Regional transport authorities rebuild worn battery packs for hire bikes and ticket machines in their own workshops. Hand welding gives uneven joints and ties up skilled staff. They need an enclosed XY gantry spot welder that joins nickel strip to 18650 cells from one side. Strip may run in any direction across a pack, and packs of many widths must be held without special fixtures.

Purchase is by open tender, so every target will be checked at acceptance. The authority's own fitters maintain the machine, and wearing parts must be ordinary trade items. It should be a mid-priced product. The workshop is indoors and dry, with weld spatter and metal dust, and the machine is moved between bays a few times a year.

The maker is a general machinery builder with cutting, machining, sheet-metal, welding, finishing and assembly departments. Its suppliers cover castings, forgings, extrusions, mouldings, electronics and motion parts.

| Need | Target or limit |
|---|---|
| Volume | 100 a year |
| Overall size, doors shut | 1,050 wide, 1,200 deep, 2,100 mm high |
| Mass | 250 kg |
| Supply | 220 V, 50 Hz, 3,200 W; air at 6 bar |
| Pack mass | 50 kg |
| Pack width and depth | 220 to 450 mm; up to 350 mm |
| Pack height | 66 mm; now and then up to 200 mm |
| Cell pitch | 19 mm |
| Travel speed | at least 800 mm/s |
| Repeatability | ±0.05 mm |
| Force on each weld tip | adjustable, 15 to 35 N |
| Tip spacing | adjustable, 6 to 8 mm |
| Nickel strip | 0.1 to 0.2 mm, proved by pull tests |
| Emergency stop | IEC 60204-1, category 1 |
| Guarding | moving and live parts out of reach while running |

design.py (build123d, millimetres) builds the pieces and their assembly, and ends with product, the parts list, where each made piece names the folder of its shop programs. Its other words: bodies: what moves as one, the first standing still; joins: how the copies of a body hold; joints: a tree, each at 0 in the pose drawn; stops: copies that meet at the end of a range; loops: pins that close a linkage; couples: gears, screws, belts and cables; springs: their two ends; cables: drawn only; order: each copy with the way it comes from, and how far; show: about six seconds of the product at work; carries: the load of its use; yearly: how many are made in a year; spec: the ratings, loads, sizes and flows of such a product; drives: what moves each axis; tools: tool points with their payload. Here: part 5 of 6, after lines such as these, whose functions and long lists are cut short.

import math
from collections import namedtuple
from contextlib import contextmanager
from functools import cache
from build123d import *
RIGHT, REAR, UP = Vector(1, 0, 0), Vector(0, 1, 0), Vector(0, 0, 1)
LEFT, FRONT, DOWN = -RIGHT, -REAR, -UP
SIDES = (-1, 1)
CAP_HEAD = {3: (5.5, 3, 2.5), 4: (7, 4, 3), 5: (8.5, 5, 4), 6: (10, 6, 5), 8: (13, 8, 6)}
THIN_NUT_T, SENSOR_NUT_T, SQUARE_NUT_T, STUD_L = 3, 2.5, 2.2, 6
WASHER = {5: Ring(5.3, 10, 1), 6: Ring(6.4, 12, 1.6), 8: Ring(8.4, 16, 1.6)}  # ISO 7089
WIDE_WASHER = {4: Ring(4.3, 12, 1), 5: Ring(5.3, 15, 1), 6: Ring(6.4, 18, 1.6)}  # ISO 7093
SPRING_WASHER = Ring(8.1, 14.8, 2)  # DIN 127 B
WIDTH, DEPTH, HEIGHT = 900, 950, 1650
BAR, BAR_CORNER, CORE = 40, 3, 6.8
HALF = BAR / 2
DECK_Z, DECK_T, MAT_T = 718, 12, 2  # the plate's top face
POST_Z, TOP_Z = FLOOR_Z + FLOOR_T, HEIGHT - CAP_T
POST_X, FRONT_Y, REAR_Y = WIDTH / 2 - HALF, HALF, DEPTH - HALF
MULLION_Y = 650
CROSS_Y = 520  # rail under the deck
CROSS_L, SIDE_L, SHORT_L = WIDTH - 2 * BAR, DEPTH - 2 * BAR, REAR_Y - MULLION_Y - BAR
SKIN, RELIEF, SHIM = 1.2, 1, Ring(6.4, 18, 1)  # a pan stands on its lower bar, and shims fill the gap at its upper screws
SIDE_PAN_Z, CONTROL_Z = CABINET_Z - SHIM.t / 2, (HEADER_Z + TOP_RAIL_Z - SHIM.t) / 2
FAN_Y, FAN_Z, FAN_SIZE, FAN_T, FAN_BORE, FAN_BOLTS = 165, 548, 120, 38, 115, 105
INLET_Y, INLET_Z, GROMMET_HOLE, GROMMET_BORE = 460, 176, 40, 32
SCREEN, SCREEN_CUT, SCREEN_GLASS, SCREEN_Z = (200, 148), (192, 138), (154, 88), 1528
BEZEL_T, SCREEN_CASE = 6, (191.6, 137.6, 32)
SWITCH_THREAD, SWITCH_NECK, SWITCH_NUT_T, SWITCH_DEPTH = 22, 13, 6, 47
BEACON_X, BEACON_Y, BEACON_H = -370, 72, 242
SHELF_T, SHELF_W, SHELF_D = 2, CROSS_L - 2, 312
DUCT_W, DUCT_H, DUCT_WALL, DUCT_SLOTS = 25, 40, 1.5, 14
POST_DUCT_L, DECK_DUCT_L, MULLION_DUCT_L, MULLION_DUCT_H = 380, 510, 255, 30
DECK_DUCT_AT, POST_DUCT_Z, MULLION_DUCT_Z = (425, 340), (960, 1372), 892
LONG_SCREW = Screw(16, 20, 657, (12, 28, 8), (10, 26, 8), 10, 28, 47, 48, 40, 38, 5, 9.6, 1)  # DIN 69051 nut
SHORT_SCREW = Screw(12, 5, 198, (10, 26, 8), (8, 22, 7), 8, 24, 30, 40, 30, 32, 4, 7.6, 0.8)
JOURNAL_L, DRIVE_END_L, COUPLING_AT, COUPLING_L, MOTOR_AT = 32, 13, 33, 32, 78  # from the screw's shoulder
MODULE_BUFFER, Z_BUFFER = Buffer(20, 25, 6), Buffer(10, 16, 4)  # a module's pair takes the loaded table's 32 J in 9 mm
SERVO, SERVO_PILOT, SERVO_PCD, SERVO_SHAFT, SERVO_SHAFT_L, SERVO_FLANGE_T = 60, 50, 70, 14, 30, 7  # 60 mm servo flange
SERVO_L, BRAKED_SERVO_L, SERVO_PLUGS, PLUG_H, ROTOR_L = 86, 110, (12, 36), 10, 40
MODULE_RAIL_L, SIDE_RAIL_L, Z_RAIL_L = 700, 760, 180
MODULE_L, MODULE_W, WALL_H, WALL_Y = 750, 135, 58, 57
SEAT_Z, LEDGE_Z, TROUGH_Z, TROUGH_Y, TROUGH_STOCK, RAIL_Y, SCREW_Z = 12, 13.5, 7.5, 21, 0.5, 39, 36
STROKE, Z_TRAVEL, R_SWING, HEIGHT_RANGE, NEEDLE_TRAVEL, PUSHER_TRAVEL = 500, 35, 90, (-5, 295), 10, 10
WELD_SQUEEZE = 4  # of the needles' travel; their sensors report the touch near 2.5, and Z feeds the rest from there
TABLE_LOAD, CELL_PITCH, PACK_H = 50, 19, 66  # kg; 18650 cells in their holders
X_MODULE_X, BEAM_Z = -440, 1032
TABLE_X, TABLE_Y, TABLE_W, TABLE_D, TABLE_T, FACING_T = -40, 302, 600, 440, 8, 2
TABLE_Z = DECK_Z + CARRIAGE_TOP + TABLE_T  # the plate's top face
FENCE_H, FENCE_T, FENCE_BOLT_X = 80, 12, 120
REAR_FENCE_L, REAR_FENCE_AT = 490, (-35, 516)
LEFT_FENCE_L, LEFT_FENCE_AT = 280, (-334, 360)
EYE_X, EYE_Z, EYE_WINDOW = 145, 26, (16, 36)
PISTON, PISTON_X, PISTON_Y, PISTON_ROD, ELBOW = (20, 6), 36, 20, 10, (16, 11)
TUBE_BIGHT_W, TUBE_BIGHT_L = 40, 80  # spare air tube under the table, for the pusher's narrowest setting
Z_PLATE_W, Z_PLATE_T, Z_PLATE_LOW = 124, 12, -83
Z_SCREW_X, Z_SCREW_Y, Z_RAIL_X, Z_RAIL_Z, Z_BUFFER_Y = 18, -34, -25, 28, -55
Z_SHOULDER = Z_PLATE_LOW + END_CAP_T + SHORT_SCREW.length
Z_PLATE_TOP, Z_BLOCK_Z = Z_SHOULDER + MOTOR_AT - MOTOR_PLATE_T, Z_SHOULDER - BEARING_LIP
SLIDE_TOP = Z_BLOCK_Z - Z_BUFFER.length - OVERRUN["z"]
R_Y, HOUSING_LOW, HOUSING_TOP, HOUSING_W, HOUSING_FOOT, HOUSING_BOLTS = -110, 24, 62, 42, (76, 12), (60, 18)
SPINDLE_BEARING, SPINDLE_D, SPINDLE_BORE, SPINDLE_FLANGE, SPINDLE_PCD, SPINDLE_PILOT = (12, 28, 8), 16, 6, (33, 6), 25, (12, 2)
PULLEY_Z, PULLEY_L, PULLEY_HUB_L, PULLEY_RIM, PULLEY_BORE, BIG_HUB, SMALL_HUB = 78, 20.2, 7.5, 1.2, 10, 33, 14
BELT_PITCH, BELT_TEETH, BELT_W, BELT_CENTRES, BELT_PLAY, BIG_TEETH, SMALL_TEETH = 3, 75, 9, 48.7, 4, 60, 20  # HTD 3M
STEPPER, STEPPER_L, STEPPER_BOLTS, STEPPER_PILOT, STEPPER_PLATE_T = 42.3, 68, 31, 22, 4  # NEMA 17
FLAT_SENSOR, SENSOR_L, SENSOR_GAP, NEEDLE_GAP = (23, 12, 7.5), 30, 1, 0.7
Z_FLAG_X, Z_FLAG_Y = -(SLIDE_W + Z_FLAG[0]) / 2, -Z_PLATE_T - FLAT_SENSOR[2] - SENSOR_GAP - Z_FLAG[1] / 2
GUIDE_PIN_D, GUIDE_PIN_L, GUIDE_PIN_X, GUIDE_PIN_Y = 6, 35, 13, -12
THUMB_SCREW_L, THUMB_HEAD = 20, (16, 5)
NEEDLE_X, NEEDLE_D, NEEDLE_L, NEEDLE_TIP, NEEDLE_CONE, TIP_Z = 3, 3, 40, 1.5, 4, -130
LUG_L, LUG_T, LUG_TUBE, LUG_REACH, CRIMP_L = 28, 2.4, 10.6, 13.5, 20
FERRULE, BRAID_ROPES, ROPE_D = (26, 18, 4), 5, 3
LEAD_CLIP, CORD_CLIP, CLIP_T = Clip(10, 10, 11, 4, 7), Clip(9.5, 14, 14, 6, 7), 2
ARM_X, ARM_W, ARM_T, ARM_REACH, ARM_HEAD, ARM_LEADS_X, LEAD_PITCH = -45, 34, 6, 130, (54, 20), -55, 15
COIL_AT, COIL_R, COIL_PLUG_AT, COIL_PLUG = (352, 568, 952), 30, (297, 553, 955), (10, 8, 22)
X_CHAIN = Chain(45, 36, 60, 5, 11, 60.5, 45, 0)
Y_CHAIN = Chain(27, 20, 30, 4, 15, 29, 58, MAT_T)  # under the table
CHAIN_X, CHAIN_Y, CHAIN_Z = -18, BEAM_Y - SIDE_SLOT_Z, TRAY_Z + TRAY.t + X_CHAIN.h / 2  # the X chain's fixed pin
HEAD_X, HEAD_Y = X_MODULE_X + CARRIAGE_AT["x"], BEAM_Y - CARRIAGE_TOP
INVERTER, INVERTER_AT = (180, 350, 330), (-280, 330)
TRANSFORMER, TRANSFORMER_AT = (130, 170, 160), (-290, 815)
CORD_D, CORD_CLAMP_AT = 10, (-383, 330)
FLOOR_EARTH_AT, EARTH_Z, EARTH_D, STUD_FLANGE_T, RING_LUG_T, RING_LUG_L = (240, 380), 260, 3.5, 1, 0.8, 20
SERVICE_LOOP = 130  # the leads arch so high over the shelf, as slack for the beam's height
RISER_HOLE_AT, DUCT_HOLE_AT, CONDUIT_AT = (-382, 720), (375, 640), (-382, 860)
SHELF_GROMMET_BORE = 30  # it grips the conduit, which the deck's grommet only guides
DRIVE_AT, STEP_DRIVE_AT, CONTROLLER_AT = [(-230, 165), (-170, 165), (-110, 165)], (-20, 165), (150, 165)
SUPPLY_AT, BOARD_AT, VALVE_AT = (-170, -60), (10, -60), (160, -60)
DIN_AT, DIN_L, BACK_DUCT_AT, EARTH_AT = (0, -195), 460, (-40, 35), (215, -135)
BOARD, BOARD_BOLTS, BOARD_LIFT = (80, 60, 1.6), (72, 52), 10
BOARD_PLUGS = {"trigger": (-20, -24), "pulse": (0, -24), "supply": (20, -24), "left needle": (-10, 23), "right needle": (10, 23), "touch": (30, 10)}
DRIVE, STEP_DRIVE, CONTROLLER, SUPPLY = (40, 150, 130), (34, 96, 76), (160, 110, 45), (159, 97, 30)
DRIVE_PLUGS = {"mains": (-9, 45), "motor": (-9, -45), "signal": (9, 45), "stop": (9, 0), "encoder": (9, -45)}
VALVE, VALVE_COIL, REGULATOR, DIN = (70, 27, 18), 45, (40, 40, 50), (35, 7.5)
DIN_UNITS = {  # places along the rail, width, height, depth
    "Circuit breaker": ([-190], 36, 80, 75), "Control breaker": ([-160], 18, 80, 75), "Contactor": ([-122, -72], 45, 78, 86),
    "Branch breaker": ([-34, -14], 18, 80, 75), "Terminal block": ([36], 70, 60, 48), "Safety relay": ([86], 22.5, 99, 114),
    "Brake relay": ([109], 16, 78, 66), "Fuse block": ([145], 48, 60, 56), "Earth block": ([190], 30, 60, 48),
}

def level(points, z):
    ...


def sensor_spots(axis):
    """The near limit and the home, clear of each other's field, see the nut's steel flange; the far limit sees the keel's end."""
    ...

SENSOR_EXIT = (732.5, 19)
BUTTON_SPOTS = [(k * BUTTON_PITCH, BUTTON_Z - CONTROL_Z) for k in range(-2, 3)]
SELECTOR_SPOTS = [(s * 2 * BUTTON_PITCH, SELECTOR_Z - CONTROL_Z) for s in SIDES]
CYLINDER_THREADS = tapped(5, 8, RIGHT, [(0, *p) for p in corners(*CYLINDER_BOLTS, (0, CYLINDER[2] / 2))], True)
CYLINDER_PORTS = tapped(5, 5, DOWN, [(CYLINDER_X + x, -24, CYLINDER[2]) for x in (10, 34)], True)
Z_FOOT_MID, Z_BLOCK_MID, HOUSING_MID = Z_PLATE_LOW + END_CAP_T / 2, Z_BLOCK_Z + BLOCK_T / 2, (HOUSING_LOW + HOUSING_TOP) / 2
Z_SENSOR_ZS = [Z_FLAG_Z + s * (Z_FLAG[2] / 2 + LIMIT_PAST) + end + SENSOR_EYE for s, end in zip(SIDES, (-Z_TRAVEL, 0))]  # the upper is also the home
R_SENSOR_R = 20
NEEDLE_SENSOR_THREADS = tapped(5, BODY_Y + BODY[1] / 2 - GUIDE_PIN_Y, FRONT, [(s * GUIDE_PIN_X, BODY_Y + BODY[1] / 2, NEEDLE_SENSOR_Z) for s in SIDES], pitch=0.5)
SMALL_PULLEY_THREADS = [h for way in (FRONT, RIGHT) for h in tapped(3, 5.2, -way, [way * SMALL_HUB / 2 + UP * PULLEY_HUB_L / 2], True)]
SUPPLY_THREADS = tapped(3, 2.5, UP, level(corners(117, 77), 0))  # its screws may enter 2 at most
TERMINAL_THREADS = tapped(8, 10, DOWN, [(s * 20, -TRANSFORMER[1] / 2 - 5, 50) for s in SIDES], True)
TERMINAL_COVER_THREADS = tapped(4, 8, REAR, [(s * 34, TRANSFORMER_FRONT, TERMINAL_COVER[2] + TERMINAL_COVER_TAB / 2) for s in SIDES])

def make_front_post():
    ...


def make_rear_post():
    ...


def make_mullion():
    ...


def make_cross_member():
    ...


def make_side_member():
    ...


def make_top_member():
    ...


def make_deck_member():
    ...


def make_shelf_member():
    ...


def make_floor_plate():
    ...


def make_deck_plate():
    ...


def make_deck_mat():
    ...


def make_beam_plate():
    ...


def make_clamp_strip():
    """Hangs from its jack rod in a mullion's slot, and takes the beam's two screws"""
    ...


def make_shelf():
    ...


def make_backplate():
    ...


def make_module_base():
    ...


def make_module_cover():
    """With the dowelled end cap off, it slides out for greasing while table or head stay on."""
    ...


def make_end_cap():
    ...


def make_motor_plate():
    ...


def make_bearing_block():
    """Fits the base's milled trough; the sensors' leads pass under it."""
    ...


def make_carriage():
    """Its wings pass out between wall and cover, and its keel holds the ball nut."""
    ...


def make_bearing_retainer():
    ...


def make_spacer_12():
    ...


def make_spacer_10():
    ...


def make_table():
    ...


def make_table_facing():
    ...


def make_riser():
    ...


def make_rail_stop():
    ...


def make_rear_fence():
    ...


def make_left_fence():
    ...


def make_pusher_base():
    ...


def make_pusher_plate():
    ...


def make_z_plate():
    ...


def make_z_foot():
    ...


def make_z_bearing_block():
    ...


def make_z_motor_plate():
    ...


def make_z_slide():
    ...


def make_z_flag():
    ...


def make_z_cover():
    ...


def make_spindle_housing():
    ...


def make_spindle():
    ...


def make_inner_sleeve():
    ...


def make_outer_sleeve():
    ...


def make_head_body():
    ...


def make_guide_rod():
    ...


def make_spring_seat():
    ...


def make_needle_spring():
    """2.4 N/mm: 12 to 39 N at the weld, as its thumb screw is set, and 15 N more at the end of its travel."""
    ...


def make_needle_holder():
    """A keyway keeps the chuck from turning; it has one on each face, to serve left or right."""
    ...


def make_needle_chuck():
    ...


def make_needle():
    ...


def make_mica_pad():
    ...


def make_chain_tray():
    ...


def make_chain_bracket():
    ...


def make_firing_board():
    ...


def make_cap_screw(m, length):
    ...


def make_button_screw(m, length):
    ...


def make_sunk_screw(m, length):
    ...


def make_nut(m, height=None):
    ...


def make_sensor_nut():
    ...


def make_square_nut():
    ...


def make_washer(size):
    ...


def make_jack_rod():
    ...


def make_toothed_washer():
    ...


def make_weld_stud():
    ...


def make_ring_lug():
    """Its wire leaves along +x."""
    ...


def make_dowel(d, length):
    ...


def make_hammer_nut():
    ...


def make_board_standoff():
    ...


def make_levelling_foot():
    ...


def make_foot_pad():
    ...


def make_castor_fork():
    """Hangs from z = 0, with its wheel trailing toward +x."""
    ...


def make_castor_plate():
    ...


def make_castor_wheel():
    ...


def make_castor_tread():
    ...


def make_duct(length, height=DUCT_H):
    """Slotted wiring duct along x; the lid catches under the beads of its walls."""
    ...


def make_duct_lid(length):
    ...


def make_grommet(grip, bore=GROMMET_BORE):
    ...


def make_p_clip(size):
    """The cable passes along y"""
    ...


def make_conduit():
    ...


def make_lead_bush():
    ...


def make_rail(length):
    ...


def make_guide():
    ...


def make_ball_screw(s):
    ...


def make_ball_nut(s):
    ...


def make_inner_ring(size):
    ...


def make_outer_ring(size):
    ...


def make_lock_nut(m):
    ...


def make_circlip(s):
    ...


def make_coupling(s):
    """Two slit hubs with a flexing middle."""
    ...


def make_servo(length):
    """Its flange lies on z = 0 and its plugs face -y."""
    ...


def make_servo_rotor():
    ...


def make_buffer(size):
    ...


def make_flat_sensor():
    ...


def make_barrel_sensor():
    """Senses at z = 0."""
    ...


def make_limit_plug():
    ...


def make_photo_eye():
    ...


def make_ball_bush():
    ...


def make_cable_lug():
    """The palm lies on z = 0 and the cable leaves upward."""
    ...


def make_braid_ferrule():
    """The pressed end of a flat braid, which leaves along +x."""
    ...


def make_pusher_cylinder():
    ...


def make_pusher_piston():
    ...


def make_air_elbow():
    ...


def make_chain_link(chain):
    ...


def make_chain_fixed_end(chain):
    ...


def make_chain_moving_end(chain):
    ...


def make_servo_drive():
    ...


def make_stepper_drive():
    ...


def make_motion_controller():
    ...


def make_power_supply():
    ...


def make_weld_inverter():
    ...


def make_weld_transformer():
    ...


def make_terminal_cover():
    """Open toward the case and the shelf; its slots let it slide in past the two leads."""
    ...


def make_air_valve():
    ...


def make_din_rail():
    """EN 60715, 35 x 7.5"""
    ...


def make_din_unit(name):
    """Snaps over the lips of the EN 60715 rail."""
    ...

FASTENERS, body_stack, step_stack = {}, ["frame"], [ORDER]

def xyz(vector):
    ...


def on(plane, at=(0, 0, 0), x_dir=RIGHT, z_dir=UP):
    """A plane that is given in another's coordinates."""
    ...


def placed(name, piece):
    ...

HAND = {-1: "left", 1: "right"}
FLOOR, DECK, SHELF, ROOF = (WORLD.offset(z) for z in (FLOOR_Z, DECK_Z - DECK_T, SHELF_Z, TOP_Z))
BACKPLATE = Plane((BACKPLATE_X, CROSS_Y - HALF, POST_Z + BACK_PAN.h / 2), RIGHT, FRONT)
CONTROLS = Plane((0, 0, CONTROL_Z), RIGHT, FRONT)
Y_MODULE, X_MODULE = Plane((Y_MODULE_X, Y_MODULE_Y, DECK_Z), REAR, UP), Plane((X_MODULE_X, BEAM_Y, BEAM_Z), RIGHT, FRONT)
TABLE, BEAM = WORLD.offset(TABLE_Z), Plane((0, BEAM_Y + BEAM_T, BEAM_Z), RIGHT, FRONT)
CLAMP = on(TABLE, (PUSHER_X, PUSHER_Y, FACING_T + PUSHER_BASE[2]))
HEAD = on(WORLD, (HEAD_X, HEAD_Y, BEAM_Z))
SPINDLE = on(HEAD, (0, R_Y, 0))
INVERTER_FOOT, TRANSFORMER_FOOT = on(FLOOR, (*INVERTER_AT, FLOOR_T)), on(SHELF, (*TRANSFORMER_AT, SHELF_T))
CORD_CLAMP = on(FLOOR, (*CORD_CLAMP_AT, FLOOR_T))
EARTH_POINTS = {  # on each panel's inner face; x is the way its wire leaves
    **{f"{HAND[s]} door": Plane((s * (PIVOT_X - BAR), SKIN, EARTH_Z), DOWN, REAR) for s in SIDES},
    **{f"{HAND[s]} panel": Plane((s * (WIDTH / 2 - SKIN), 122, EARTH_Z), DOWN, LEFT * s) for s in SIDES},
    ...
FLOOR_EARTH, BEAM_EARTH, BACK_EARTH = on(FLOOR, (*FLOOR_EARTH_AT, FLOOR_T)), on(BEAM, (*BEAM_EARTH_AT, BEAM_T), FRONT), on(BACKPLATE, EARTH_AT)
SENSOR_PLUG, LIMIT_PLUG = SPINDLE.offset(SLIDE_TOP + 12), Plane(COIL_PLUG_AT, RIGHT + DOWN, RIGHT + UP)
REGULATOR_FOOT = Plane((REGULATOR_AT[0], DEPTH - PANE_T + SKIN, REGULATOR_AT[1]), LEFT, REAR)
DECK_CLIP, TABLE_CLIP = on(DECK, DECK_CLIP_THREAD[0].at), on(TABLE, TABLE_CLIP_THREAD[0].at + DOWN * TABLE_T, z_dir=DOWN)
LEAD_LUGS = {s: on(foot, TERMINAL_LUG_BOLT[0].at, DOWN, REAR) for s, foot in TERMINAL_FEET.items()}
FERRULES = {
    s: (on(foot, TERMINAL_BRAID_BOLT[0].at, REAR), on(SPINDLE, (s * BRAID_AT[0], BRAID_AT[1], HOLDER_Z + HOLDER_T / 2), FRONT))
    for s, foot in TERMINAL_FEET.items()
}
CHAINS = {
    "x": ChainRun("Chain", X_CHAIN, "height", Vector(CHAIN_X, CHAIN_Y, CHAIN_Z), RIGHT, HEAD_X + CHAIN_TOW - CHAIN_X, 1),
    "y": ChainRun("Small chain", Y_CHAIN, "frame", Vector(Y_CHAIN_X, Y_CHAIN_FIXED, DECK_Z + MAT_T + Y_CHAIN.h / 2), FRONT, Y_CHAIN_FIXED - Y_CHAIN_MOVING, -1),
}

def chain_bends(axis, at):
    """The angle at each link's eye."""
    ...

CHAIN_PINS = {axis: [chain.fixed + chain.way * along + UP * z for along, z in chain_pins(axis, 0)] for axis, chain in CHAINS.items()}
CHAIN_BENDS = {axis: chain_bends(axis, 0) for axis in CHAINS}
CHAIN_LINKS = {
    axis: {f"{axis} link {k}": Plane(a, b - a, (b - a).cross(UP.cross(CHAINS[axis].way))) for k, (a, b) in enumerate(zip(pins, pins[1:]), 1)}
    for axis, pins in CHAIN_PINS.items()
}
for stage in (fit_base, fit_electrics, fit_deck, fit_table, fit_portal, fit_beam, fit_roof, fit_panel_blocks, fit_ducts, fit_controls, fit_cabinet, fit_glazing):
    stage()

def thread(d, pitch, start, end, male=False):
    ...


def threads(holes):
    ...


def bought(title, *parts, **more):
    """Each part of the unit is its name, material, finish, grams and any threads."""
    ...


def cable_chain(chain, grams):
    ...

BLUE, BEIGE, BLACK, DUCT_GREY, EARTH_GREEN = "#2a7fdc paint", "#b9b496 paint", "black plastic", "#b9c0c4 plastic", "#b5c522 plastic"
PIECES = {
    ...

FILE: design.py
    **bought("timing pulley HTD 3M, 20 teeth, bore 5", ("Motor pulley", "aluminium", "aluminium", 11, *threads(SMALL_PULLEY_THREADS))),
    **bought("timing belt HTD 225-3M-9", ("Timing belt", "rubber", "black rubber", 5), flexible=True),
    **bought("polyurethane buffer 10 x 16 on a steel stud M4", ("Buffer", "steel", "#d9a520 plastic", 3, thread(4, 0.7, 0, -STUD_L, True))),
    **bought("polyurethane buffer 20 x 25 on a steel stud M6", ("Module buffer", "steel", "#d9a520 plastic", 16, thread(6, 1, 0, -STUD_L, True))),
    **bought("flat inductive proximity sensor, PNP, 24 V 10 mA, 4 mm", ("Flat sensor", "PBT-GF30", "#e08a1e plastic", 8)),
    **bought("inductive proximity sensor M5x0.5, PNP, 24 V 10 mA, 2.5 mm", ("Barrel sensor", "stainless steel", "stainless steel", 5, thread(5, 0.5, 0, SENSOR_L, True))),
    **bought("in-line plug and socket M8, six poles, 30 V 1.5 A", ("Sensor plug", "PA6", BLACK, 6)),
    **bought("diffuse photoelectric sensor, 24 V 20 mA", ("Photo eye", "PBT-GF30", "#3c3a36 plastic", 12)),
    **bought("in-line plug and socket, five poles, latching, 30 V 3 A", ("Limit plug", "PA6", "white plastic", 2)),
    **bought("linear ball bush 8 x 15 x 17, short, 176 N", ("Ball bush", "bearing steel", "ground steel", 11)),
    **bought("spot welding needle 3 x 40, tip 1.5, alumina-dispersed copper C15760", ("Needle", "copper C15760", "copper", 2.4)),
    **bought("mica insulator 14 x 10 x 0.4, self-adhesive", ("Mica pad", "mica", "#b9ad94 plastic", 0.12)),
    **bought("pressed M8 end of a flat copper braid, 35 mm2, 90 free", ("Braid ferrule", "copper", "tin", 14)),
    **bought("tubular cable lug 35 mm2, M8, straight, tinned", ("Straight lug", "copper", "tin", 16)),
    **bought("knurled thumb screw M6 x 20", ("Thumb screw", "stainless steel", "stainless steel", 12, thread(6, 1, 0, -THUMB_SCREW_L, True))),
    **bought("tubular cable lug 35 mm2, M8, 90 degrees, tinned", ("Cable lug", "copper", "tin", 17)),
    **bought(
        "twin-rod air cylinder, two bores of 20, stroke 10, 10 bar",
        ("Pusher cylinder", "aluminium", "aluminium", 220, *threads(CYLINDER_PORTS)), ("Pusher piston", "steel", "bright steel", 130, *threads(CYLINDER_THREADS)),
    ),
    **bought("push-in elbow with throttle, M5, tube 4", ("Air elbow", "brass", "nickel", 7, thread(5, 0.8, 0, -3.5, True))),
    **cable_chain(CHAINS["x"], 32), **cable_chain(CHAINS["y"], 8),
    **bought("AC servo drive, 220 V 400 W, 2.8 A, 8.4 A peak, with braking resistor, torque limit, quick stop and safe torque off", ("Servo drive", "ABS", "dark grey plastic", 800)),
    **bought("closed-loop stepper drive, 24 V 3 A", ("Stepper drive", "aluminium", "black paint", 250)),
    **bought("four-axis motion controller, 24 V 10 W, 24 inputs, 12 outputs", ("Motion controller", "mild steel", "dark grey paint", 600)),
    **bought("enclosed power supply 220 V to 24 V, 6.5 A, 150 W, overload protection, terminal cover", ("Power supply", "aluminium", "aluminium", 480, *threads(SUPPLY_THREADS))),
    **bought("inverter DC weld supply, 220 V 2000 W, 10000 uF store with bleed resistor; ready, done and fault outputs", ("Weld inverter", "mild steel", "light grey paint", 12000)),
    **bought(
        "weld transformer with rectifier, 4 kHz, 8000 A short-circuit, thermal cut-out, current sensor and screwed terminal cover",
        ("Weld transformer", "mild steel", "dark grey paint", 10000, *threads(TERMINAL_THREADS + TERMINAL_COVER_THREADS)), ("Terminal cover", "PC", BLACK, 47),
    ),
    **bought("solenoid valve 5/2 with push-in fittings and silencers, 24 V 3 W", ("Air valve", "aluminium", "aluminium", 130)),
    **bought("air filter and regulator with gauge, 8 mm push-in, 10 bar", ("Filter regulator", "aluminium", "grey paint", 250)),
    **bought(f"DIN rail 35 x 7.5, {DIN_L} long", ("DIN rail", "mild steel", "zinc steel", 100)),
    **bought("two-pole circuit breaker C20, 220 V 20 A", ("Circuit breaker", "PA6", "white plastic", 210)),
    **bought("circuit breaker C4, 220 V 4 A", ("Control breaker", "PA6", "white plastic", 110)),
    **bought("circuit breaker C10, 220 V 10 A", ("Branch breaker", "PA6", "white plastic", 110)),
    **bought("three-pole contactor 220 V 25 A with mirror contact, coil 24 V 3 W", ("Contactor", "PA6", "grey plastic", 370)),
    **bought("rail fuse terminals, six ways, 24 V, with fuses of 4, 2, 2 and 0.5 A", ("Fuse block", "PA6", "grey plastic", 100)),
    **bought("two-channel safety relay with feedback loop, two instant and two delayed contacts, delay 0.5 s, 24 V 2 W", ("Safety relay", "PA6", "yellow plastic", 190)),
    **bought("interface relay with socket, 24 V 8 A", ("Brake relay", "PA6", "blue plastic", 60)),
    **bought("rail terminal block, 12 ways with earth, 220 V 24 A", ("Terminal block", "PA6", "grey plastic", 120)),
    **bought("rail earth terminal block, 14 ways, 2.5 mm2", ("Earth block", "PA6", EARTH_GREEN, 70)),
    **FASTENERS,
}


# ---- Cables and air lines

CABLES, LUG_TAIL = [], Vector(RING_LUG_L, 0, 3)

LANES = [(0, 0)] + [(s * x, s * y) for x, y in ((7, 0), (3.5, 6), (-3.5, 6), (10.5, -6), (0, 12), (10.5, 6), (6, 11.5), (-6, 11.5)) for s in (1, -1)]
LANES_LEFT = {RISER_HOLE_AT: list(LANES), DUCT_HOLE_AT: list(LANES)}
LOOM_Y, LOOM_Z, BEND = 290, 636, 3.3  # where the looms cross the cabinet; bend radius in diameters


def run(d, body, *points):
    """Straight runs with a bend at each corner."""
    points = [Vector(p) for p in points]
    ways = [(b - a).normalized() for a, b in zip(points, points[1:])]
    marks = [(points[0], ways[0])]
    for corner, before, after in zip(points[1:], ways, ways[1:]):
        cut = BEND * d * math.tan(math.radians(before.get_angle(after)) / 2)
        marks += [(corner - before * cut, before), (corner + after * cut, after)] if cut > 0.5 else []
    return [[body, xyz(at), xyz(way)] for at, way in marks + [(points[-1], ways[-1])]]


def sweep_of(body, *points):
    """A free bight: it passes the inner points, and the outer two only aim it."""
    points = [Vector(p) for p in points]
    return [[body, xyz(b), xyz(((b - a).normalized() + (c - b).normalized()).normalized())] for a, b, c in zip(points, points[1:], points[2:])]


def cable(d, *parts, finish="black rubber"):
    CABLES.append({"d": d, "finish": finish, "through": [mark for part in parts for mark in part]})


def socket(at, case, x=0, y=0):
    return BACKPLATE.from_local_coords((at[0] + x, at[1] + y, case[2] + PLUG_H))


def terminal(name, side, x=0, which=0):
    places, _, height, depth = DIN_UNITS[name]
    return BACKPLATE.from_local_coords((DIN_AT[0] + places[which] + x, DIN_AT[1] + side * (height / 2 - 3), depth - 20))


def drive_plug(axis, plug):
    return socket(DRIVE_AT["zyx".index(axis)], DRIVE, *DRIVE_PLUGS[plug])


def board_plug(name):
    return on(BACKPLATE, BOARD_AT).from_local_coords((*BOARD_PLUGS[name], BOARD_LIFT + BOARD[2]))


INPUTS, OUTPUTS = ([socket(CONTROLLER_AT, CONTROLLER, x, s * 42) for x in range(-65, 66, 13)] for s in (1, -1))
EARTHS_UP, EARTHS_DOWN = ([terminal("Earth block", s, 4 * k - 12) for k in range(7)] for s in (1, -1))


def ahead(point, y=LOOM_Y):
    return Vector(point.X, y, point.Z)


def in_clip(plane, clip=LEAD_CLIP):
    return plane.from_local_coords((-clip.reach, 0, clip.rise))


def down_to(hole, end):
    """Corners through a deck grommet, round the backplate's edge and into a plug."""
    dx, dy = LANES_LEFT[hole].pop(0)
    x, y, z, front = hole[0] + dx, hole[1] + dy, LOOM_Z + dx + dy, LOOM_Y + dy
    edge = x + (22 if hole == DUCT_HOLE_AT else 0)
    return Vector(x, y), [(x, y, z), (edge, CROSS_Y + BAR, z), (edge, front, z), (end.X, front, z), ahead(end, front), end]


def link(d, a, b, reach=35, finish="black rubber"):
    y = min(a.Y, b.Y) - reach
    cable(d, run(d, "frame", a, ahead(a, y), ahead(b, y), b), finish=finish)


def wire_cabinet():
    inlet, lid = Vector(-WIDTH / 2, INLET_Y, INLET_Z), INVERTER_FOOT.from_local_coords((0, 140, INVERTER[2] + PLUG_H))
    cord, hose, breaker = inlet + (0, -5, -4), inlet + (0, 5, 6), terminal("Circuit breaker", -1)
    grip = in_clip(CORD_CLAMP, CORD_CLIP)
    cable(
        CORD_D, sweep_of("frame", (-1100, 150, 5), (-1000, 205, 5), (-905, 259, 5), (-790, 330, 15), (-720, 365, 55), (-624, 406, 110), (-535, 428, 152), cord),
        run(CORD_D, "frame", cord + LEFT * 5, (grip.X, cord.Y, cord.Z), grip + REAR * 25, grip + FRONT * 25, (grip.X, 70, cord.Z), (breaker.X, 70, cord.Z), ahead(breaker), breaker),
    )
    outlet, valve = REGULATOR_FOOT.from_local_coords((REGULATOR[0] / 2, 0, REGULATOR[2] / 2)), BACKPLATE.from_local_coords((*VALVE_AT, VALVE[2] / 2))
    under, shop = valve + DOWN * 50, outlet + RIGHT * REGULATOR[0]
    cable(8, run(8, "frame", shop, shop + RIGHT * 50, (shop.X + 50, shop.Y, 4), (shop.X + 150, shop.Y + BAR, 4)))  # from the shop's air
    cable(
        8, run(8, "frame", outlet, outlet + LEFT * 45, outlet + (-45, 0, -200)),
        sweep_of("frame", (-365, 990, 70), (-434, 947, 70), (-539, 836, 100), (-605, 636, 135), (-575, 490, 160), (-520, 455, 175), hose),
        run(8, "frame", hose + LEFT * 5, hose + RIGHT * 50, (-400, 580, hose.Z), (400, 580, under.Z), (400, under.Y, under.Z), under, valve + DOWN * VALVE[1] / 2),
    )
    fan, fused = Vector(-WIDTH / 2 + FAN_T / 2, FAN_Y + FAN_SIZE / 2, FAN_Z), terminal("Control breaker", -1, -3)
    link(6, terminal("Circuit breaker", 1, 9), terminal("Contactor", 1))
    link(5, terminal("Circuit breaker", 1, -9), terminal("Control breaker", 1), 20)
    for d, x, reach in ((6, 0, 35), (3, 15, 15)):
        link(d, terminal("Contactor", -1, x), terminal("Contactor", -1, x, 1), reach)
    for k, s in enumerate(SIDES):
        link(5, terminal("Contactor", 1, -4 * s, 1), terminal("Branch breaker", 1, 0, k), 24 + 4 * s)
    link(5, terminal("Branch breaker", -1, 0, 1), terminal("Terminal block", -1))
    link(5, terminal("Control breaker", -1, 3), socket(SUPPLY_AT, SUPPLY, 68, -25), 60)
    cable(4, run(4, "frame", fan, fan + REAR * BAR, (-150, fan.Y + BAR, FAN_Z), ahead(fused, fan.Y + BAR), fused))
    for d, x, end in ((7, 60, terminal("Branch breaker", -1)), (4, 35, board_plug("trigger")), (4, 15, INPUTS.pop(0))):  # the inverter's mains, start and status
        cable(d, run(d, "frame", lid + RIGHT * x, lid + (x, 0, 40), ahead(lid + (x, 0, 40)), (-150, LOOM_Y, lid.Z + 40), ahead(end), end))
    for x, axis in zip((-20, 0, 20), "zyx"):
        link(5, terminal("Terminal block", 1, x), drive_plug(axis, "mains"))
        link(5, OUTPUTS.pop(0), drive_plug(axis, "signal"), 25)
    link(4, socket(SUPPLY_AT, SUPPLY, 68, 20), terminal("Fuse block", -1), 100, "red plastic")
    for x, end, reach in ((-20, terminal("Safety relay", 1, -8), 15), (-12, terminal("Contactor", 1, 15), 55), (-4, board_plug("supply"), 75), (4, OUTPUTS.pop(0), 45)):
        link(3, terminal("Fuse block", 1, x), end, reach, "red plastic")
    link(3, terminal("Contactor", 1, 15, 1), socket(STEP_DRIVE_AT, STEP_DRIVE, 0, -38), 45, "red plastic")
    coil = valve + (VALVE[0] / 2 + 25, -15, 0)
    for end in (socket(STEP_DRIVE_AT, STEP_DRIVE, 0, 30), terminal("Brake relay", -1, 4), coil, terminal("Safety relay", 1, 8)):
        link(3, OUTPUTS.pop(0), end, 45)
    link(3, board_plug("touch"), INPUTS.pop(0))
    cut = [drive_plug("x", "stop"), *[terminal("Contactor", -1, -15, k) for k in range(2)], board_plug("pulse"), coil + RIGHT * 8]  # what the stop cuts
    for k, end in enumerate([terminal("Brake relay", -1, -4), *cut]):
        link(3, terminal("Safety relay", -1, 3.6 * k - 9), end)
    for a, b in ("xy", "yz"):
        link(3, drive_plug(a, "stop") + UP * 8, drive_plug(b, "stop"), 15)
    for d, x, lane in ((12, -50, -5), (5, -25, 7)):  # the transformer's sheathed primary, and the lead of its cut-out and sensor
        at, tap = Vector(CONDUIT_AT) + RIGHT * lane, TRANSFORMER_FOOT.from_local_coords((-2 * lane, 30, TRANSFORMER[2]))
        cable(d, run(d, "frame", tap, tap + UP * (55 - lane), at + UP * (tap.Z + 55 - lane), at + UP * (lid.Z + 100), lid + (x, 0, 100), lid + RIGHT * x))


def earth_tail(point):
    """From a panel's ring lug to the wire's first corner."""
    return [EARTH_POINTS[point].from_local_coords(LUG_TAIL + (x, 0, STUD_FLANGE_T)) for x in (0, BAR)]


def wire_earths():
    low, cord = POST_Z + 12, ahead(terminal("Circuit breaker", -1), 350)
    routes = [[cord + RIGHT * CORD_D / 2]]
    for point in ("left panel", "left door", "right door", "right panel"):
        lug, bend = earth_tail(point)
        inside = bend + EARTH_POINTS[point].z_dir * (65 if "panel" in point else 48)
        routes.append([lug, bend, inside, Vector(inside.X, inside.Y, low)])
    routes.append([FLOOR_EARTH.from_local_coords(LUG_TAIL)])
    for route, end in zip(routes, EARTHS_DOWN):
        route += [(end.X, route[-1].Y, route[-1].Z), *([(end.X, end.Y - BAR, route[-1].Z), end + FRONT * BAR] if route[-1].Z < end.Z - HALF else [end + FRONT * BAR]), end]
    (lug, bend), gap, end = earth_tail("rear panel"), CROSS_L / 2 - HALF, EARTHS_UP.pop()
    routes.append([lug, lug + DOWN * HALF, (lug.X, 880, lug.Z - HALF), (gap, 820, lug.Z - HALF), (gap, 400, lug.Z - HALF), ahead(end, 400), end])
    (at, below), (lug, bend) = down_to(RISER_HOLE_AT, EARTHS_UP.pop(0)), earth_tail("shelf")
    routes.append([lug, bend, bend + UP * 25, at + UP * (bend.Z + 25), *below])
    (at, below), case = down_to(RISER_HOLE_AT, EARTHS_UP.pop(0)), TRANSFORMER_FOOT.from_local_coords((-TRANSFORMER[0] / 2, 10, BAR))
    routes.append([case, (at.X, case.Y, case.Z), at + UP * case.Z, *below])
    lug, end = BACK_EARTH.from_local_coords(LUG_TAIL), EARTHS_UP.pop()
    routes.append([lug, lug + RIGHT * HALF, ahead(lug + RIGHT * HALF, 430), ahead(end, 430), end])
    for route in routes:
        cable(EARTH_D, run(EARTH_D, "frame", *route), finish=EARTH_GREEN)


def through_chain(axis, y, z):
    """From the moving end to the fixed end, so far off the links' middle line."""
    chain, planes = CHAINS[axis], CHAIN_LINKS[axis]
    links = [[name, xyz(plane.from_local_coords((chain.size.pitch / 2, y, z))), xyz(-plane.x_dir)] for name, plane in reversed(planes.items())]
    return links + [[chain.carrier, xyz(Plane(chain.fixed, chain.way, UP).from_local_coords((-chain.size.pitch, y, z))), xyz(-chain.way)]]


def on_head(*points):
    return [HEAD.from_local_coords(p) for p in points]


def chain_mouth(y, z):
    return CHAIN_PINS["x"][-1] + (-X_CHAIN.pitch / 2, y, -z)


def wire_weld_leads():
    """Between its two clips each lead has a bight of 310, of which R and Z together take up 245."""
    for s, y, bar in zip(SIDES, (-7, -18), TERMINAL_THREADS):
        for k in range(BRAID_ROPES):
            a, b = (end.from_local_coords((FERRULE[0] - FERRULE[1] / 2, (k - BRAID_ROPES // 2) * ROPE_D, FERRULE[2] / 2)) for end in FERRULES[s])
            bow = (a + b + FRONT * (a - b).length) / 2
            cable(ROPE_D, [["r", xyz(a), xyz(FRONT)], ["r", xyz(bow), xyz(DOWN)], [f"{HAND[s]} needle", xyz(b), xyz(REAR)]], finish="copper")
        lug, mouth = LEAD_LUGS[s].from_local_coords((LUG_REACH + CRIMP_L, 0, LEAD_CLIP.rise)), chain_mouth(y, 0)
        arm = HEAD.from_local_coords((ARM_LEADS_X + s * LEAD_PITCH / 2, -ARM_REACH, Z_PLATE_TOP + ARM_T + LEAD_CLIP.rise))
        bight = [lug + UP * 25, lug + (-14, -35, 100), arm + (15, -110, 15), arm]
        post = TRANSFORMER_FOOT.from_local_coords(bar.at + (0, -LUG_REACH, LUG_L))
        cable(
            LUG_TUBE, run(LUG_TUBE, "r", lug, bight[0]), sweep_of("r", *bight[:3]), sweep_of("z", *bight[1:]),
            run(LUG_TUBE, "x", arm, ahead(arm, mouth.Y), mouth), through_chain("x", y, 0),
            [["height", [-135, CHAIN_Y + y, 1143], xyz(LEFT)], ["height", [-225 + 10 * s, CHAIN_Y + y + 12, 1140], xyz(Vector(-2, 1, 0.5).normalized())]],
            run(LUG_TUBE, "frame", post + (0, -72, BAR), post + (0, -72, SERVICE_LOOP), post + UP * SERVICE_LOOP, post),
        )


def wire_head():
    servo = Vector(Z_SCREW_X - SERVO / 2 - PLUG_H, Z_SCREW_Y, Z_SHOULDER + MOTOR_AT + BRAKED_SERVO_L)
    leads = [  # diameter, its way on the slide, its corners on the Z plate, its lane in the chain, its plug
        (d, [], on_head(servo + (0, y, -drop), servo + (-reach, y, -drop)), lane, end)
        for d, y, drop, reach, lane, end in (
            (6, 0, SERVO_PLUGS[1], 24, (3, -5), drive_plug("z", "motor")), (5, 0, SERVO_PLUGS[0], 32, (10, -5), drive_plug("z", "encoder")),
            (3, 7, SERVO_PLUGS[1], 16, (1, 2), terminal("Brake relay", 1)),
        )
    ]
    for drop, x, lane, way in ((19, -81, (21, -5), -24), (9, -76, (16, -5), 0)):  # the stepper's leads hang in a bight for Z's stroke
        plug = Vector(-BELT_CENTRES, R_Y + STEPPER / 2 + 6, SLIDE_TOP + STEPPER_PLATE_T + STEPPER_L - drop)
        side = Vector(x, plug.Y + 16, plug.Z)
        hanging = run(4, "z", *on_head(plug, ahead(plug, side.Y), side, side + DOWN * 60, side + (0, HALF, -60)))
        leads.append((4, hanging, on_head(side + (0, BAR, -30), side + (0, BAR, 10)), lane, socket(STEP_DRIVE_AT, STEP_DRIVE, 0, way)))
    for s, z in zip(SIDES, Z_SENSOR_ZS):
        tail, top = Vector(Z_FLAG_X, -Z_PLATE_T - 2, z + FLAT_SENSOR[0] / 2), Z_BLOCK_MID - 2 * s
        jog = tail + (7 - 1.5 * s, 0, HALF)
        leads.append((2, [], on_head(tail, tail + UP * 7, jog, (jog.X, jog.Y, top), (2 * s - 70, jog.Y, top)), (6.5 - 1.5 * s, 3), INPUTS.pop(0)))
    r_home = Vector(-R_SENSOR_R, R_Y, PULLEY_Z + PULLEY_L + CAP_HEAD[3][1] + SENSOR_GAP + SENSOR_L)
    rising = [(2, "z", r_home, -31, (11, 3), INPUTS.pop(0))]
    for s, hole in zip(SIDES, NEEDLE_SENSOR_THREADS):  # the needles' sensors, through the hollow spindle
        tail = SPINDLE.from_local_coords(ahead(hole.at, GUIDE_PIN_Y + GUIDE_PIN_D / 2 + NEEDLE_GAP + SENSOR_L))
        axis, plug = SPINDLE.origin + RIGHT * s, SENSOR_PLUG.origin + RIGHT * s
        cable(1.8, run(1.8, "r", tail, tail + REAR * 8, ahead(axis, tail.Y + 8), axis, plug))
        rising.append((1.8, "r", HEAD.to_local_coords(plug + UP * SENSOR_L), -26 + s, (15.5 + 1.5 * s, 3), board_plug(f"{HAND[s]} needle")))
    for d, body, tail, x, lane, end in rising:  # they arch over the lead arm
        crown, foot = Vector(tail.X, R_Y, Z_PLATE_TOP + 75), Vector(x, R_Y + 35, Z_PLATE_TOP + 35)
        arch = run(d, body, *on_head(tail, tail + UP * 30)) + run(d, "z", *on_head(crown + DOWN * HALF, crown, crown + ((x - tail.X) / 2, HALF, 0)))
        leads.append((d, arch, on_head(foot + UP * 10, foot), lane, end))
    for k, (d, on_slide, turns, (y, z), end) in enumerate(leads):
        (at, below), over, mouth = down_to(RISER_HOLE_AT, end), CHAIN_Z + 28 + 4 * k, chain_mouth(y, z)
        on_plate = run(d, "x", *turns, ahead(turns[-1], mouth.Y), (turns[-1].X, mouth.Y, mouth.Z), mouth)
        loop = run(d, "frame", at + (60, -70, over), at + (25, -60, over), at + (25, -60, over + SERVICE_LOOP), at + UP * (over + SERVICE_LOOP), *below)
        cable(d, on_slide, on_plate, through_chain("x", y, z), [["height", [-170, CHAIN_Y + y + 6, over], xyz(LEFT)]], loop)


def wire_module(axis, module):
    leads = [(5, [(MODULE_L + SERVO_L - u, -SERVO / 2 - PLUG_H, SCREW_Z)], down_to(DUCT_HOLE_AT, drive_plug(axis, plug))) for u, plug in zip(SERVO_PLUGS, ("encoder", "motor"))]
    loom, floor, (exit_x, exit_z) = down_to(DUCT_HOLE_AT, INPUTS.pop(0)), TROUGH_Z + 1.5, SENSOR_EXIT
    for lane, (x, y) in zip((-2, 0, 2), sensor_spots(axis)):
        tail, out = x + FLAT_SENSOR[0] / 2, exit_x + lane
        inside = [*level([(tail, y), (tail + 4, y), (tail + 19, lane), (out, lane)], floor), (out, -TROUGH_Y, exit_z), (out, -MODULE_W / 2 - 2, exit_z)]
        if axis == "x":
            way_out = run(2, "height", *[module.from_local_coords(p) for p in inside])
            pin = LIMIT_PLUG.from_local_coords((lane, 0))
            cable(2, way_out, [["height", xyz(pin + (-12, HALF, -18)), xyz(FRONT)], ["height", xyz(pin), xyz(LIMIT_PLUG.z_dir)]])
        else:
            leads.append((2, inside, loom))
    if axis == "x":  # the sensors' loom, and the beam's own earth
        leads.append((4, [module.to_local_coords(LIMIT_PLUG.offset(COIL_PLUG[2]).origin)], loom))
        leads.append((EARTH_D, [module.to_local_coords(BEAM_EARTH.from_local_coords(LUG_TAIL))], down_to(DUCT_HOLE_AT, EARTHS_UP.pop())))
    for k, (d, inside, (at, below)) in enumerate(leads):
        start = [module.from_local_coords(p) for p in inside]
        if axis == "y":
            y, low = 925 - 7 * k, DECK_Z + MAT_T + 4
            cable(d, run(d, "frame", *start, start[-1] + RIGHT * 30, (40, y, low), (at.X, y, low), at + (0, 110, low), at + (0, 45, low + 24), at + UP * (low + 24), *below))
        else:
            lane = Vector(CROSS_L / 2 - 8 - 5 * min(k, 2), MULLION_Y + 7, MULLION_DUCT_Z + DUCT_SLOTS * (0.5 + min(k, 2)))
            way, first = ((DOWN, -1), (DOWN, -1), (LIMIT_PLUG.z_dir, -2), (DOWN, 0))[k]
            coil = [Vector(COIL_AT) + (COIL_R * math.cos(a), 5 * k + a, -COIL_R * math.sin(a)) for a in [n * math.pi / 2 for n in range(first, 10)]]
            drop = run(d, "frame", lane + FRONT * 30, lane, (lane.X, lane.Y, DECK_Z + 42), at + UP * (DECK_Z + 14), *below)
            cable(d, [["height", xyz(start[0]), xyz(way)]], sweep_of("height", *coil), drop)


def wire_modules():
    wire_module("y", Y_MODULE)
    wire_module("x", X_MODULE)


def wire_table():
    """Both air tubes and both eye leads pass a clip, the small chain and a second clip."""
    valve, upper, lower = BACKPLATE.from_local_coords((*VALVE_AT, VALVE[2])), in_clip(TABLE_CLIP), in_clip(DECK_CLIP)
    edge = TABLE_X + TABLE_W / 2 + HALF
    for s, port in zip(SIDES, CYLINDER_PORTS):
        elbow, y = CLAMP.from_local_coords(port.at + (0, *ELBOW)), REAR_FENCE_AT[1] - 13 - 2.1 * s
        eye = TABLE.from_local_coords((REAR_FENCE_AT[0] + s * EYE_X + 6, REAR_FENCE_AT[1] + FENCE_T / 2 + 2, EYE_Z + 12))
        out, back = edge + 2.1 * s, edge - TUBE_BIGHT_W - 2.1 * s
        spare = level([(out, y), (out, y - TUBE_BIGHT_L), (back, y - TUBE_BIGHT_L), (back, y)], upper.Z)
        tube = [(200, y, 852), (228, y, TABLE_Z + 12), (out, y, TABLE_Z + 12), *spare, (upper.X + 2.1 * s, y, upper.Z)]
        lead = [eye, eye + RIGHT * 25, eye + (50, 0, 10 - 2 * s), (upper.X, eye.Y, eye.Z + 10 - 2 * s), (upper.X, eye.Y + 4, upper.Z - 3.2 * s)]
        arch = [["y", xyz(elbow), xyz(REAR)]] + sweep_of("y", elbow, (115 + 3 * s, 440, 874), tube[0])
        for d, first, turns, (x, z), end in ((4, arch, tube, (2.1 * s, 0), valve + (s * 20, 0, 5)), (2.5, [], lead, (0, 3.2 * s), INPUTS.pop(0))):
            at, below = down_to(DUCT_HOLE_AT, end)
            on_table = run(d, "y", *turns, upper + (x, -6, -z)) + [["y", xyz(CHAIN_PINS["y"][-1] + (x, HALF, -z)), xyz(FRONT)]]
            on_deck = run(d, "frame", lower + (x, -5, z), lower + (x, BAR, z), at + (-50, 0, DECK_Z + 36), at + UP * (DECK_Z + 36), *below)
            cable(d, first, on_table, through_chain("y", x, z), on_deck)


def wire_controls():
    backs = [CONTROLS.from_local_coords((*spot, -SWITCH_DEPTH)) for spot in (SELECTOR_SPOTS[0], *BUTTON_SPOTS[:-1], SELECTOR_SPOTS[1], BUTTON_SPOTS[-1])]
    screen, beacon = CONTROLS.from_local_coords((60, SCREEN_Z - CONTROL_Z, -SCREEN_CASE[2])), ROOF.from_local_coords((BEACON_X, BEACON_Y, SKIN))
    for a, b in zip(backs[:-2], backs[1:-1]):  # one loom passes from switch to switch
        cable(3, run(3, "frame", a + RIGHT * 5, a + (5, 15, 0), b + (-5, 15, 0), b + LEFT * 5))
    for k, (start, slot, end) in enumerate((
        ([backs[-1]], 3, terminal("Safety relay", 1)), ([backs[-2] + RIGHT * 5], 8, INPUTS.pop(0)), ([screen], 11, INPUTS.pop(0)), ([beacon], 13, OUTPUTS.pop()),
        (earth_tail("controls"), 9, EARTHS_UP.pop()), (earth_tail("roof"), 12, EARTHS_UP.pop()),
    )):
        (at, below), x, z, y = down_to(DUCT_HOLE_AT, end), POST_X - 3 + 3.5 * (k % 4), POST_DUCT_Z[1] + slot * DUCT_SLOTS, BAR + 27
        corner, low = (beacon.X, beacon.Y, z) if start[0] is beacon else ahead(start[-1], y), DECK_Z + 18
        along, deep = x - POST_X + DECK_DUCT_AT[0], y + 3 + 3.5 * (k // 4)
        cable(3.5, run(
            3.5, "frame", *start, corner, (350, y, z), (x, y, z), (x, deep, POST_DUCT_Z[0]), (along, deep, low),
            (along, DECK_DUCT_AT[1] + DECK_DUCT_L / 2 + 12, low), at + UP * low, *below,
        ), finish="black rubber" if k < 4 else EARTH_GREEN)


for wiring in (wire_cabinet, wire_weld_leads, wire_head, wire_earths, wire_modules, wire_table, wire_controls):
    wiring()



def show():
    pose, moves = {"x": 0, "y": 0, "r": 0, "height": 0}, [{"move": {"pusher": PUSHER_TRAVEL}, "seconds": 0.3}]
    inset, touch = (FENCE_T + CELL_PITCH) / 2, TABLE_Z + FACING_T + PACK_H - BEAM_Z - TIP_Z

    def travel(seconds, **goal):
        start, count = dict(pose), max(math.ceil(5 * abs(goal[axis] - pose[axis]) / chain.size.pitch) for axis, chain in CHAINS.items())
        for k in range(1, count + 1):
            pose.update({axis: round(start[axis] + (to - start[axis]) * k / count, 2) for axis, to in goal.items()})
            links = {
                name: round(now - drawn, 3)
                for axis in CHAINS for name, now, drawn in zip(CHAIN_LINKS[axis], chain_bends(axis, pose[axis]), CHAIN_BENDS[axis])
            }
            moves.append({"move": {**pose, **links}, "seconds": round(seconds / count, 3), "steady": True})

    for seconds, column, row, turn in ((0.4, 0, 0, 0), (0.3, 1, 0, R_SWING), (1, 15, 13, 0), (0.3, 16, 14, -R_SWING / 2)):
        travel(seconds, x=LEFT_FENCE_AT[0] + inset + column * CELL_PITCH - HEAD_X, y=SPINDLE.origin.Y - REAR_FENCE_AT[1] + inset + row * CELL_PITCH, r=turn)
        for z, squeeze in ((touch, 0), (touch - WELD_SQUEEZE, WELD_SQUEEZE), (0, 0)):
            moves.append({"move": {"z": z, "left needle": squeeze, "right needle": squeeze}, "seconds": 0.15})
    travel(1.2, x=0, y=0, r=0)
    return moves + [{"move": {"pusher": 0}, "seconds": 0.3}]


if __name__ == "__main__":
    assembly = Compound(children=[
        *placed("Floor plate", make_floor_plate()),  # Floor plate
        *placed("Castor plate", make_castor_plate()),  # Castor plate
        *placed("Castor fork", make_castor_fork()),  # Castor fork
        *placed("Castor wheel", make_castor_wheel()),  # Castor wheel
        *placed("Castor tread", make_castor_tread()),  # Castor tread
        *placed("Cap screw M8x16", make_cap_screw(8, 16)),  # Cap screw M8x16
        *placed("Nut M8", make_nut(8)),  # Nut M8
        *placed("Levelling foot", make_levelling_foot()),  # Levelling foot
        *placed("Foot pad", make_foot_pad()),  # Foot pad
        *placed("Nut M12", make_nut(12)),  # Nut M12
        *placed("Front post", make_front_post()),  # Front post
        *placed("Rear post", make_rear_post()),  # Rear post
        *placed("Button screw M8x20", make_button_screw(8, 20)),  # Button screw M8x20
        *placed("Cross member", make_cross_member()),  # Cross member
        *placed("Side member", make_side_member()),  # Side member
        *placed("Weld inverter", make_weld_inverter()),  # Weld inverter
        *placed("Button screw M6x8", make_button_screw(6, 8)),  # Button screw M6x8
        *placed("Cord clamp", make_p_clip(CORD_CLIP)),  # Cord clamp
        *placed("Ring lug", make_ring_lug()),  # Ring lug
        *placed("Toothed washer", make_toothed_washer()),  # Toothed washer
        *placed("Backplate", make_backplate()),  # Backplate
        *placed("Servo drive", make_servo_drive()),  # Servo drive
        *placed("Button screw M4x8", make_button_screw(4, 8)),  # Button screw M4x8
        *placed("Stepper drive", make_stepper_drive()),  # Stepper drive
        *placed("Motion controller", make_motion_controller()),  # Motion controller
        *placed("DIN rail", make_din_rail()),  # DIN rail
        *placed("Button screw M4x6", make_button_screw(4, 6)),  # Button screw M4x6
        *placed("Circuit breaker", make_din_unit("Circuit breaker")),  # Circuit breaker
        *placed("Control breaker", make_din_unit("Control breaker")),  # Control breaker
        *placed("Contactor", make_din_unit("Contactor")),  # Contactor
        *placed("Branch breaker", make_din_unit("Branch breaker")),  # Branch breaker
        *placed("Terminal block", make_din_unit("Terminal block")),  # Terminal block
        *placed("Safety relay", make_din_unit("Safety relay")),  # Safety relay
        *placed("Brake relay", make_din_unit("Brake relay")),  # Brake relay
        *placed("Fuse block", make_din_unit("Fuse block")),  # Fuse block
        *placed("Earth block", make_din_unit("Earth block")),  # Earth block
        *placed("Air valve", make_air_valve()),  # Air valve
        *placed("Cap screw M3x25", make_cap_screw(3, 25)),  # Cap screw M3x25
        *placed("Power supply", make_power_supply()),  # Power supply
        *placed("Cap screw M3x6", make_cap_screw(3, 6)),  # Cap screw M3x6
        *placed("Board standoff", make_board_standoff()),  # Board standoff
        *placed("Firing board", make_firing_board()),  # Firing board
        *placed("Duct", make_duct(POST_DUCT_L)),  # Duct
        *placed("Button screw M6x12", make_button_screw(6, 12)),  # Button screw M6x12
        *placed("Earth stud", make_cap_screw(6, 12)),  # Earth stud
        *placed("Nut M6", make_nut(6)),  # Nut M6
        *placed("Duct lid", make_duct_lid(POST_DUCT_L)),  # Duct lid
        *placed("Button screw M6x10", make_button_screw(6, 10)),  # Button screw M6x10
        *placed("Hammer nut", make_hammer_nut()),  # Hammer nut
        *placed("Deck member", make_deck_member()),  # Deck member
        *placed("Deck plate", make_deck_plate()),  # Deck plate
        *placed("Dowel 5x20", make_dowel(5, 20)),  # Dowel 5x20
        *placed("Module base", make_module_base()),  # Module base
        *placed("Dowel 4x16", make_dowel(4, 16)),  # Dowel 4x16
        *placed("Flat sensor", make_flat_sensor()),  # Flat sensor
        *placed("Cap screw M3x8", make_cap_screw(3, 8)),  # Cap screw M3x8
        *placed("Module rail", make_rail(MODULE_RAIL_L)),  # Module rail
        *placed("Cap screw M4x20", make_cap_screw(4, 20)),  # Cap screw M4x20
        *placed("Module guide", make_guide()),  # Module guide
        *placed("Bearing block", make_bearing_block()),  # Bearing block
        *placed("Bearing 7001 outer ring", make_outer_ring(LONG_SCREW.fixed)),  # Bearing 7001 outer ring
        *placed("Bearing 7001 inner ring", make_inner_ring(LONG_SCREW.fixed)),  # Bearing 7001 inner ring
        *placed("Bearing retainer", make_bearing_retainer()),  # Bearing retainer
        *placed("Cap screw M4x12", make_cap_screw(4, 12)),  # Cap screw M4x12
        *placed("Long ball screw", make_ball_screw(LONG_SCREW)),  # Long ball screw
        *placed("Long ball nut", make_ball_nut(LONG_SCREW)),  # Long ball nut

        *placed("Carriage", make_carriage()),  # Carriage
        *placed("Button screw M5x20", make_button_screw(5, 20)),  # Button screw M5x20
        *placed("Spacer 12", make_spacer_12()),  # Spacer 12
        *placed("Lock nut M12", make_lock_nut(12)),  # Lock nut M12
        *placed("Coupling 10", make_coupling(LONG_SCREW)),  # Coupling 10
        *placed("Bearing 6000 outer ring", make_outer_ring(LONG_SCREW.floating)),  # Bearing 6000 outer ring
        *placed("Bearing 6000 inner ring", make_inner_ring(LONG_SCREW.floating)),  # Bearing 6000 inner ring
        *placed("Circlip 10", make_circlip(LONG_SCREW)),  # Circlip 10
        *placed("Sunk screw M5x16", make_sunk_screw(5, 16)),  # Sunk screw M5x16
        *placed("Cap screw M4x25", make_cap_screw(4, 25)),  # Cap screw M4x25
        *placed("Dowel 5x16", make_dowel(5, 16)),  # Dowel 5x16
        *placed("End cap", make_end_cap()),  # End cap
        *placed("Module buffer", make_buffer(MODULE_BUFFER)),  # Module buffer
        *placed("Motor plate", make_motor_plate()),  # Motor plate
        *placed("Servo", make_servo(SERVO_L)),  # Servo
        *placed("Servo rotor", make_servo_rotor()),  # Servo rotor
        *placed("Cap screw M5x16", make_cap_screw(5, 16)),  # Cap screw M5x16
        *placed("Cap screw M3x12", make_cap_screw(3, 12)),  # Cap screw M3x12
        *placed("Module cover", make_module_cover()),  # Module cover
        *placed("Cap screw M3x20", make_cap_screw(3, 20)),  # Cap screw M3x20
        *placed("Cap screw M3x16", make_cap_screw(3, 16)),  # Cap screw M3x16
        *placed("Cap screw M5x20", make_cap_screw(5, 20)),  # Cap screw M5x20
        *placed("Deck grommet", make_grommet(DECK_T)),  # Deck grommet
        *placed("Sunk screw M6x20", make_sunk_screw(6, 20)),  # Sunk screw M6x20
        *placed("Deck mat", make_deck_mat()),  # Deck mat
        *placed("Side rail", make_rail(SIDE_RAIL_L)),  # Side rail
        *placed("Side guide", make_guide()),  # Side guide
        *placed("Rail stop", make_rail_stop()),  # Rail stop
        *placed("Cap screw M6x30", make_cap_screw(6, 30)),  # Cap screw M6x30
        *placed("Small chain fixed end", make_chain_fixed_end(Y_CHAIN)),  # Small chain fixed end
        *placed("Sunk screw M3x12", make_sunk_screw(3, 12)),  # Sunk screw M3x12
        *placed("Lead clip", make_p_clip(LEAD_CLIP)),  # Lead clip
        *placed("Riser", make_riser()),  # Riser
        *placed("Cap screw M4x35", make_cap_screw(4, 35)),  # Cap screw M4x35
        *placed("Table", make_table()),  # Table
        *placed("Small chain moving end", make_chain_moving_end(Y_CHAIN)),  # Small chain moving end
        *placed("Table facing", make_table_facing()),  # Table facing
        *placed("Rear fence", make_rear_fence()),  # Rear fence
        *placed("Photo eye", make_photo_eye()),  # Photo eye
        *placed("Button screw M3x6", make_button_screw(3, 6)),  # Button screw M3x6
        *placed("Left fence", make_left_fence()),  # Left fence
        *placed("Cap screw M4x40", make_cap_screw(4, 40)),  # Cap screw M4x40
        *placed("Pusher base", make_pusher_base()),  # Pusher base
        *placed("Pusher cylinder", make_pusher_cylinder()),  # Pusher cylinder
        *placed("Pusher piston", make_pusher_piston()),  # Pusher piston
        *placed("Air elbow", make_air_elbow()),  # Air elbow
        *placed("Pusher plate", make_pusher_plate()),  # Pusher plate
        *placed("Cap screw M5x12", make_cap_screw(5, 12)),  # Cap screw M5x12
        *placed("Washer M6", make_washer(WASHER[6])),  # Washer M6
        *placed("Cap screw M6x22", make_cap_screw(6, 22)),  # Cap screw M6x22
        *placed("Small chain link", make_chain_link(Y_CHAIN)),  # Small chain link
        *placed("Mullion", make_mullion()),  # Mullion
        *placed("Shelf member", make_shelf_member()),  # Shelf member
        *placed("Top member", make_top_member()),  # Top member
        *placed("Clamp strip", make_clamp_strip()),  # Clamp strip
        *placed("Jack rod", make_jack_rod()),  # Jack rod
        *placed("Washer M8", make_washer(WASHER[8])),  # Washer M8
        *placed("Dowel 6x35", make_dowel(6, 35)),  # Dowel 6x35
        *placed("Cap screw M8x55", make_cap_screw(8, 55)),  # Cap screw M8x55
        *placed("Shelf", make_shelf()),  # Shelf
        *placed("Weld stud", make_weld_stud()),  # Weld stud
        *placed("Shelf grommet", make_grommet(SHELF_T, SHELF_GROMMET_BORE)),  # Shelf grommet
        *placed("Weld transformer", make_weld_transformer()),  # Weld transformer
        *placed("Cable lug", make_cable_lug()),  # Cable lug
        *placed("Spring washer", make_washer(SPRING_WASHER)),  # Spring washer
        *placed("Terminal cover", make_terminal_cover()),  # Terminal cover
        *placed("Conduit", make_conduit()),  # Conduit
        *placed("Beam plate", make_beam_plate()),  # Beam plate
        *placed("Square nut", make_square_nut()),  # Square nut
        *placed("Sunk screw M5x20", make_sunk_screw(5, 20)),  # Sunk screw M5x20
        *placed("Chain tray", make_chain_tray()),  # Chain tray
        *placed("Chain fixed end", make_chain_fixed_end(X_CHAIN)),  # Chain fixed end
        *placed("Sunk screw M4x10", make_sunk_screw(4, 10)),  # Sunk screw M4x10
        *placed("Limit plug", make_limit_plug()),  # Limit plug
        *placed("Z plate", make_z_plate()),  # Z plate
        *placed("Dowel 4x10", make_dowel(4, 10)),  # Dowel 4x10
        *placed("Z rail", make_rail(Z_RAIL_L)),  # Z rail
        *placed("Z guide", make_guide()),  # Z guide
        *placed("Z bearing block", make_z_bearing_block()),  # Z bearing block
        *placed("Buffer", make_buffer(Z_BUFFER)),  # Buffer
        *placed("Bearing 7000 outer ring", make_outer_ring(SHORT_SCREW.fixed)),  # Bearing 7000 outer ring
        *placed("Bearing 7000 inner ring", make_inner_ring(SHORT_SCREW.fixed)),  # Bearing 7000 inner ring
        *placed("Short ball screw", make_ball_screw(SHORT_SCREW)),  # Short ball screw
        *placed("Short ball nut", make_ball_nut(SHORT_SCREW)),  # Short ball nut
        *placed("Z slide", make_z_slide()),  # Z slide
        *placed("Button screw M4x20", make_button_screw(4, 20)),  # Button screw M4x20
        *placed("Spacer 10", make_spacer_10()),  # Spacer 10
        *placed("Lock nut M10", make_lock_nut(10)),  # Lock nut M10
        *placed("Coupling 8", make_coupling(SHORT_SCREW)),  # Coupling 8
        *placed("Bearing 608 outer ring", make_outer_ring(SHORT_SCREW.floating)),  # Bearing 608 outer ring
        *placed("Bearing 608 inner ring", make_inner_ring(SHORT_SCREW.floating)),  # Bearing 608 inner ring
        *placed("Circlip 8", make_circlip(SHORT_SCREW)),  # Circlip 8
        *placed("Cap screw M4x16", make_cap_screw(4, 16)),  # Cap screw M4x16
        *placed("Z flag", make_z_flag()),  # Z flag
        *placed("Z foot", make_z_foot()),  # Z foot
        *placed("Z motor plate", make_z_motor_plate()),  # Z motor plate
        *placed("Cap screw M5x25", make_cap_screw(5, 25)),  # Cap screw M5x25
        *placed("Braked servo", make_servo(BRAKED_SERVO_L)),  # Braked servo
        *placed("Braked servo rotor", make_servo_rotor()),  # Braked servo rotor
        *placed("Z cover", make_z_cover()),  # Z cover
        *placed("Chain bracket", make_chain_bracket()),  # Chain bracket
        *placed("Spindle housing", make_spindle_housing()),  # Spindle housing
        *placed("Bearing 6001 outer ring", make_outer_ring(SPINDLE_BEARING)),  # Bearing 6001 outer ring
        *placed("Bearing 6001 inner ring", make_inner_ring(SPINDLE_BEARING)),  # Bearing 6001 inner ring
        *placed("Outer sleeve", make_outer_sleeve()),  # Outer sleeve
        *placed("Inner sleeve", make_inner_sleeve()),  # Inner sleeve
        *placed("Head body", make_head_body()),  # Head body
        *placed("Spindle", make_spindle()),  # Spindle
        *placed("Lead bush", make_lead_bush()),  # Lead bush
        *placed("Ball bush", make_ball_bush()),  # Ball bush
        *placed("Barrel sensor", make_barrel_sensor()),  # Barrel sensor
        *placed("Sensor nut", make_sensor_nut()),  # Sensor nut
        *placed("Guide rod", make_guide_rod()),  # Guide rod
        *placed("Wide washer M4", make_washer(WIDE_WASHER[4])),  # Wide washer M4
        *placed("Cap screw M4x8", make_cap_screw(4, 8)),  # Cap screw M4x8
        *placed("Needle holder", make_needle_holder()),  # Needle holder
        *placed("Needle chuck", make_needle_chuck()),  # Needle chuck
        *placed("Needle", make_needle()),  # Needle
        *placed("Mica pad", make_mica_pad()),  # Mica pad
        *placed("Wide washer M5", make_washer(WIDE_WASHER[5])),  # Wide washer M5
        *placed("Braid ferrule", make_braid_ferrule()),  # Braid ferrule
        *placed("Needle spring", make_needle_spring()),  # Needle spring
        *placed("Spring seat", make_spring_seat()),  # Spring seat
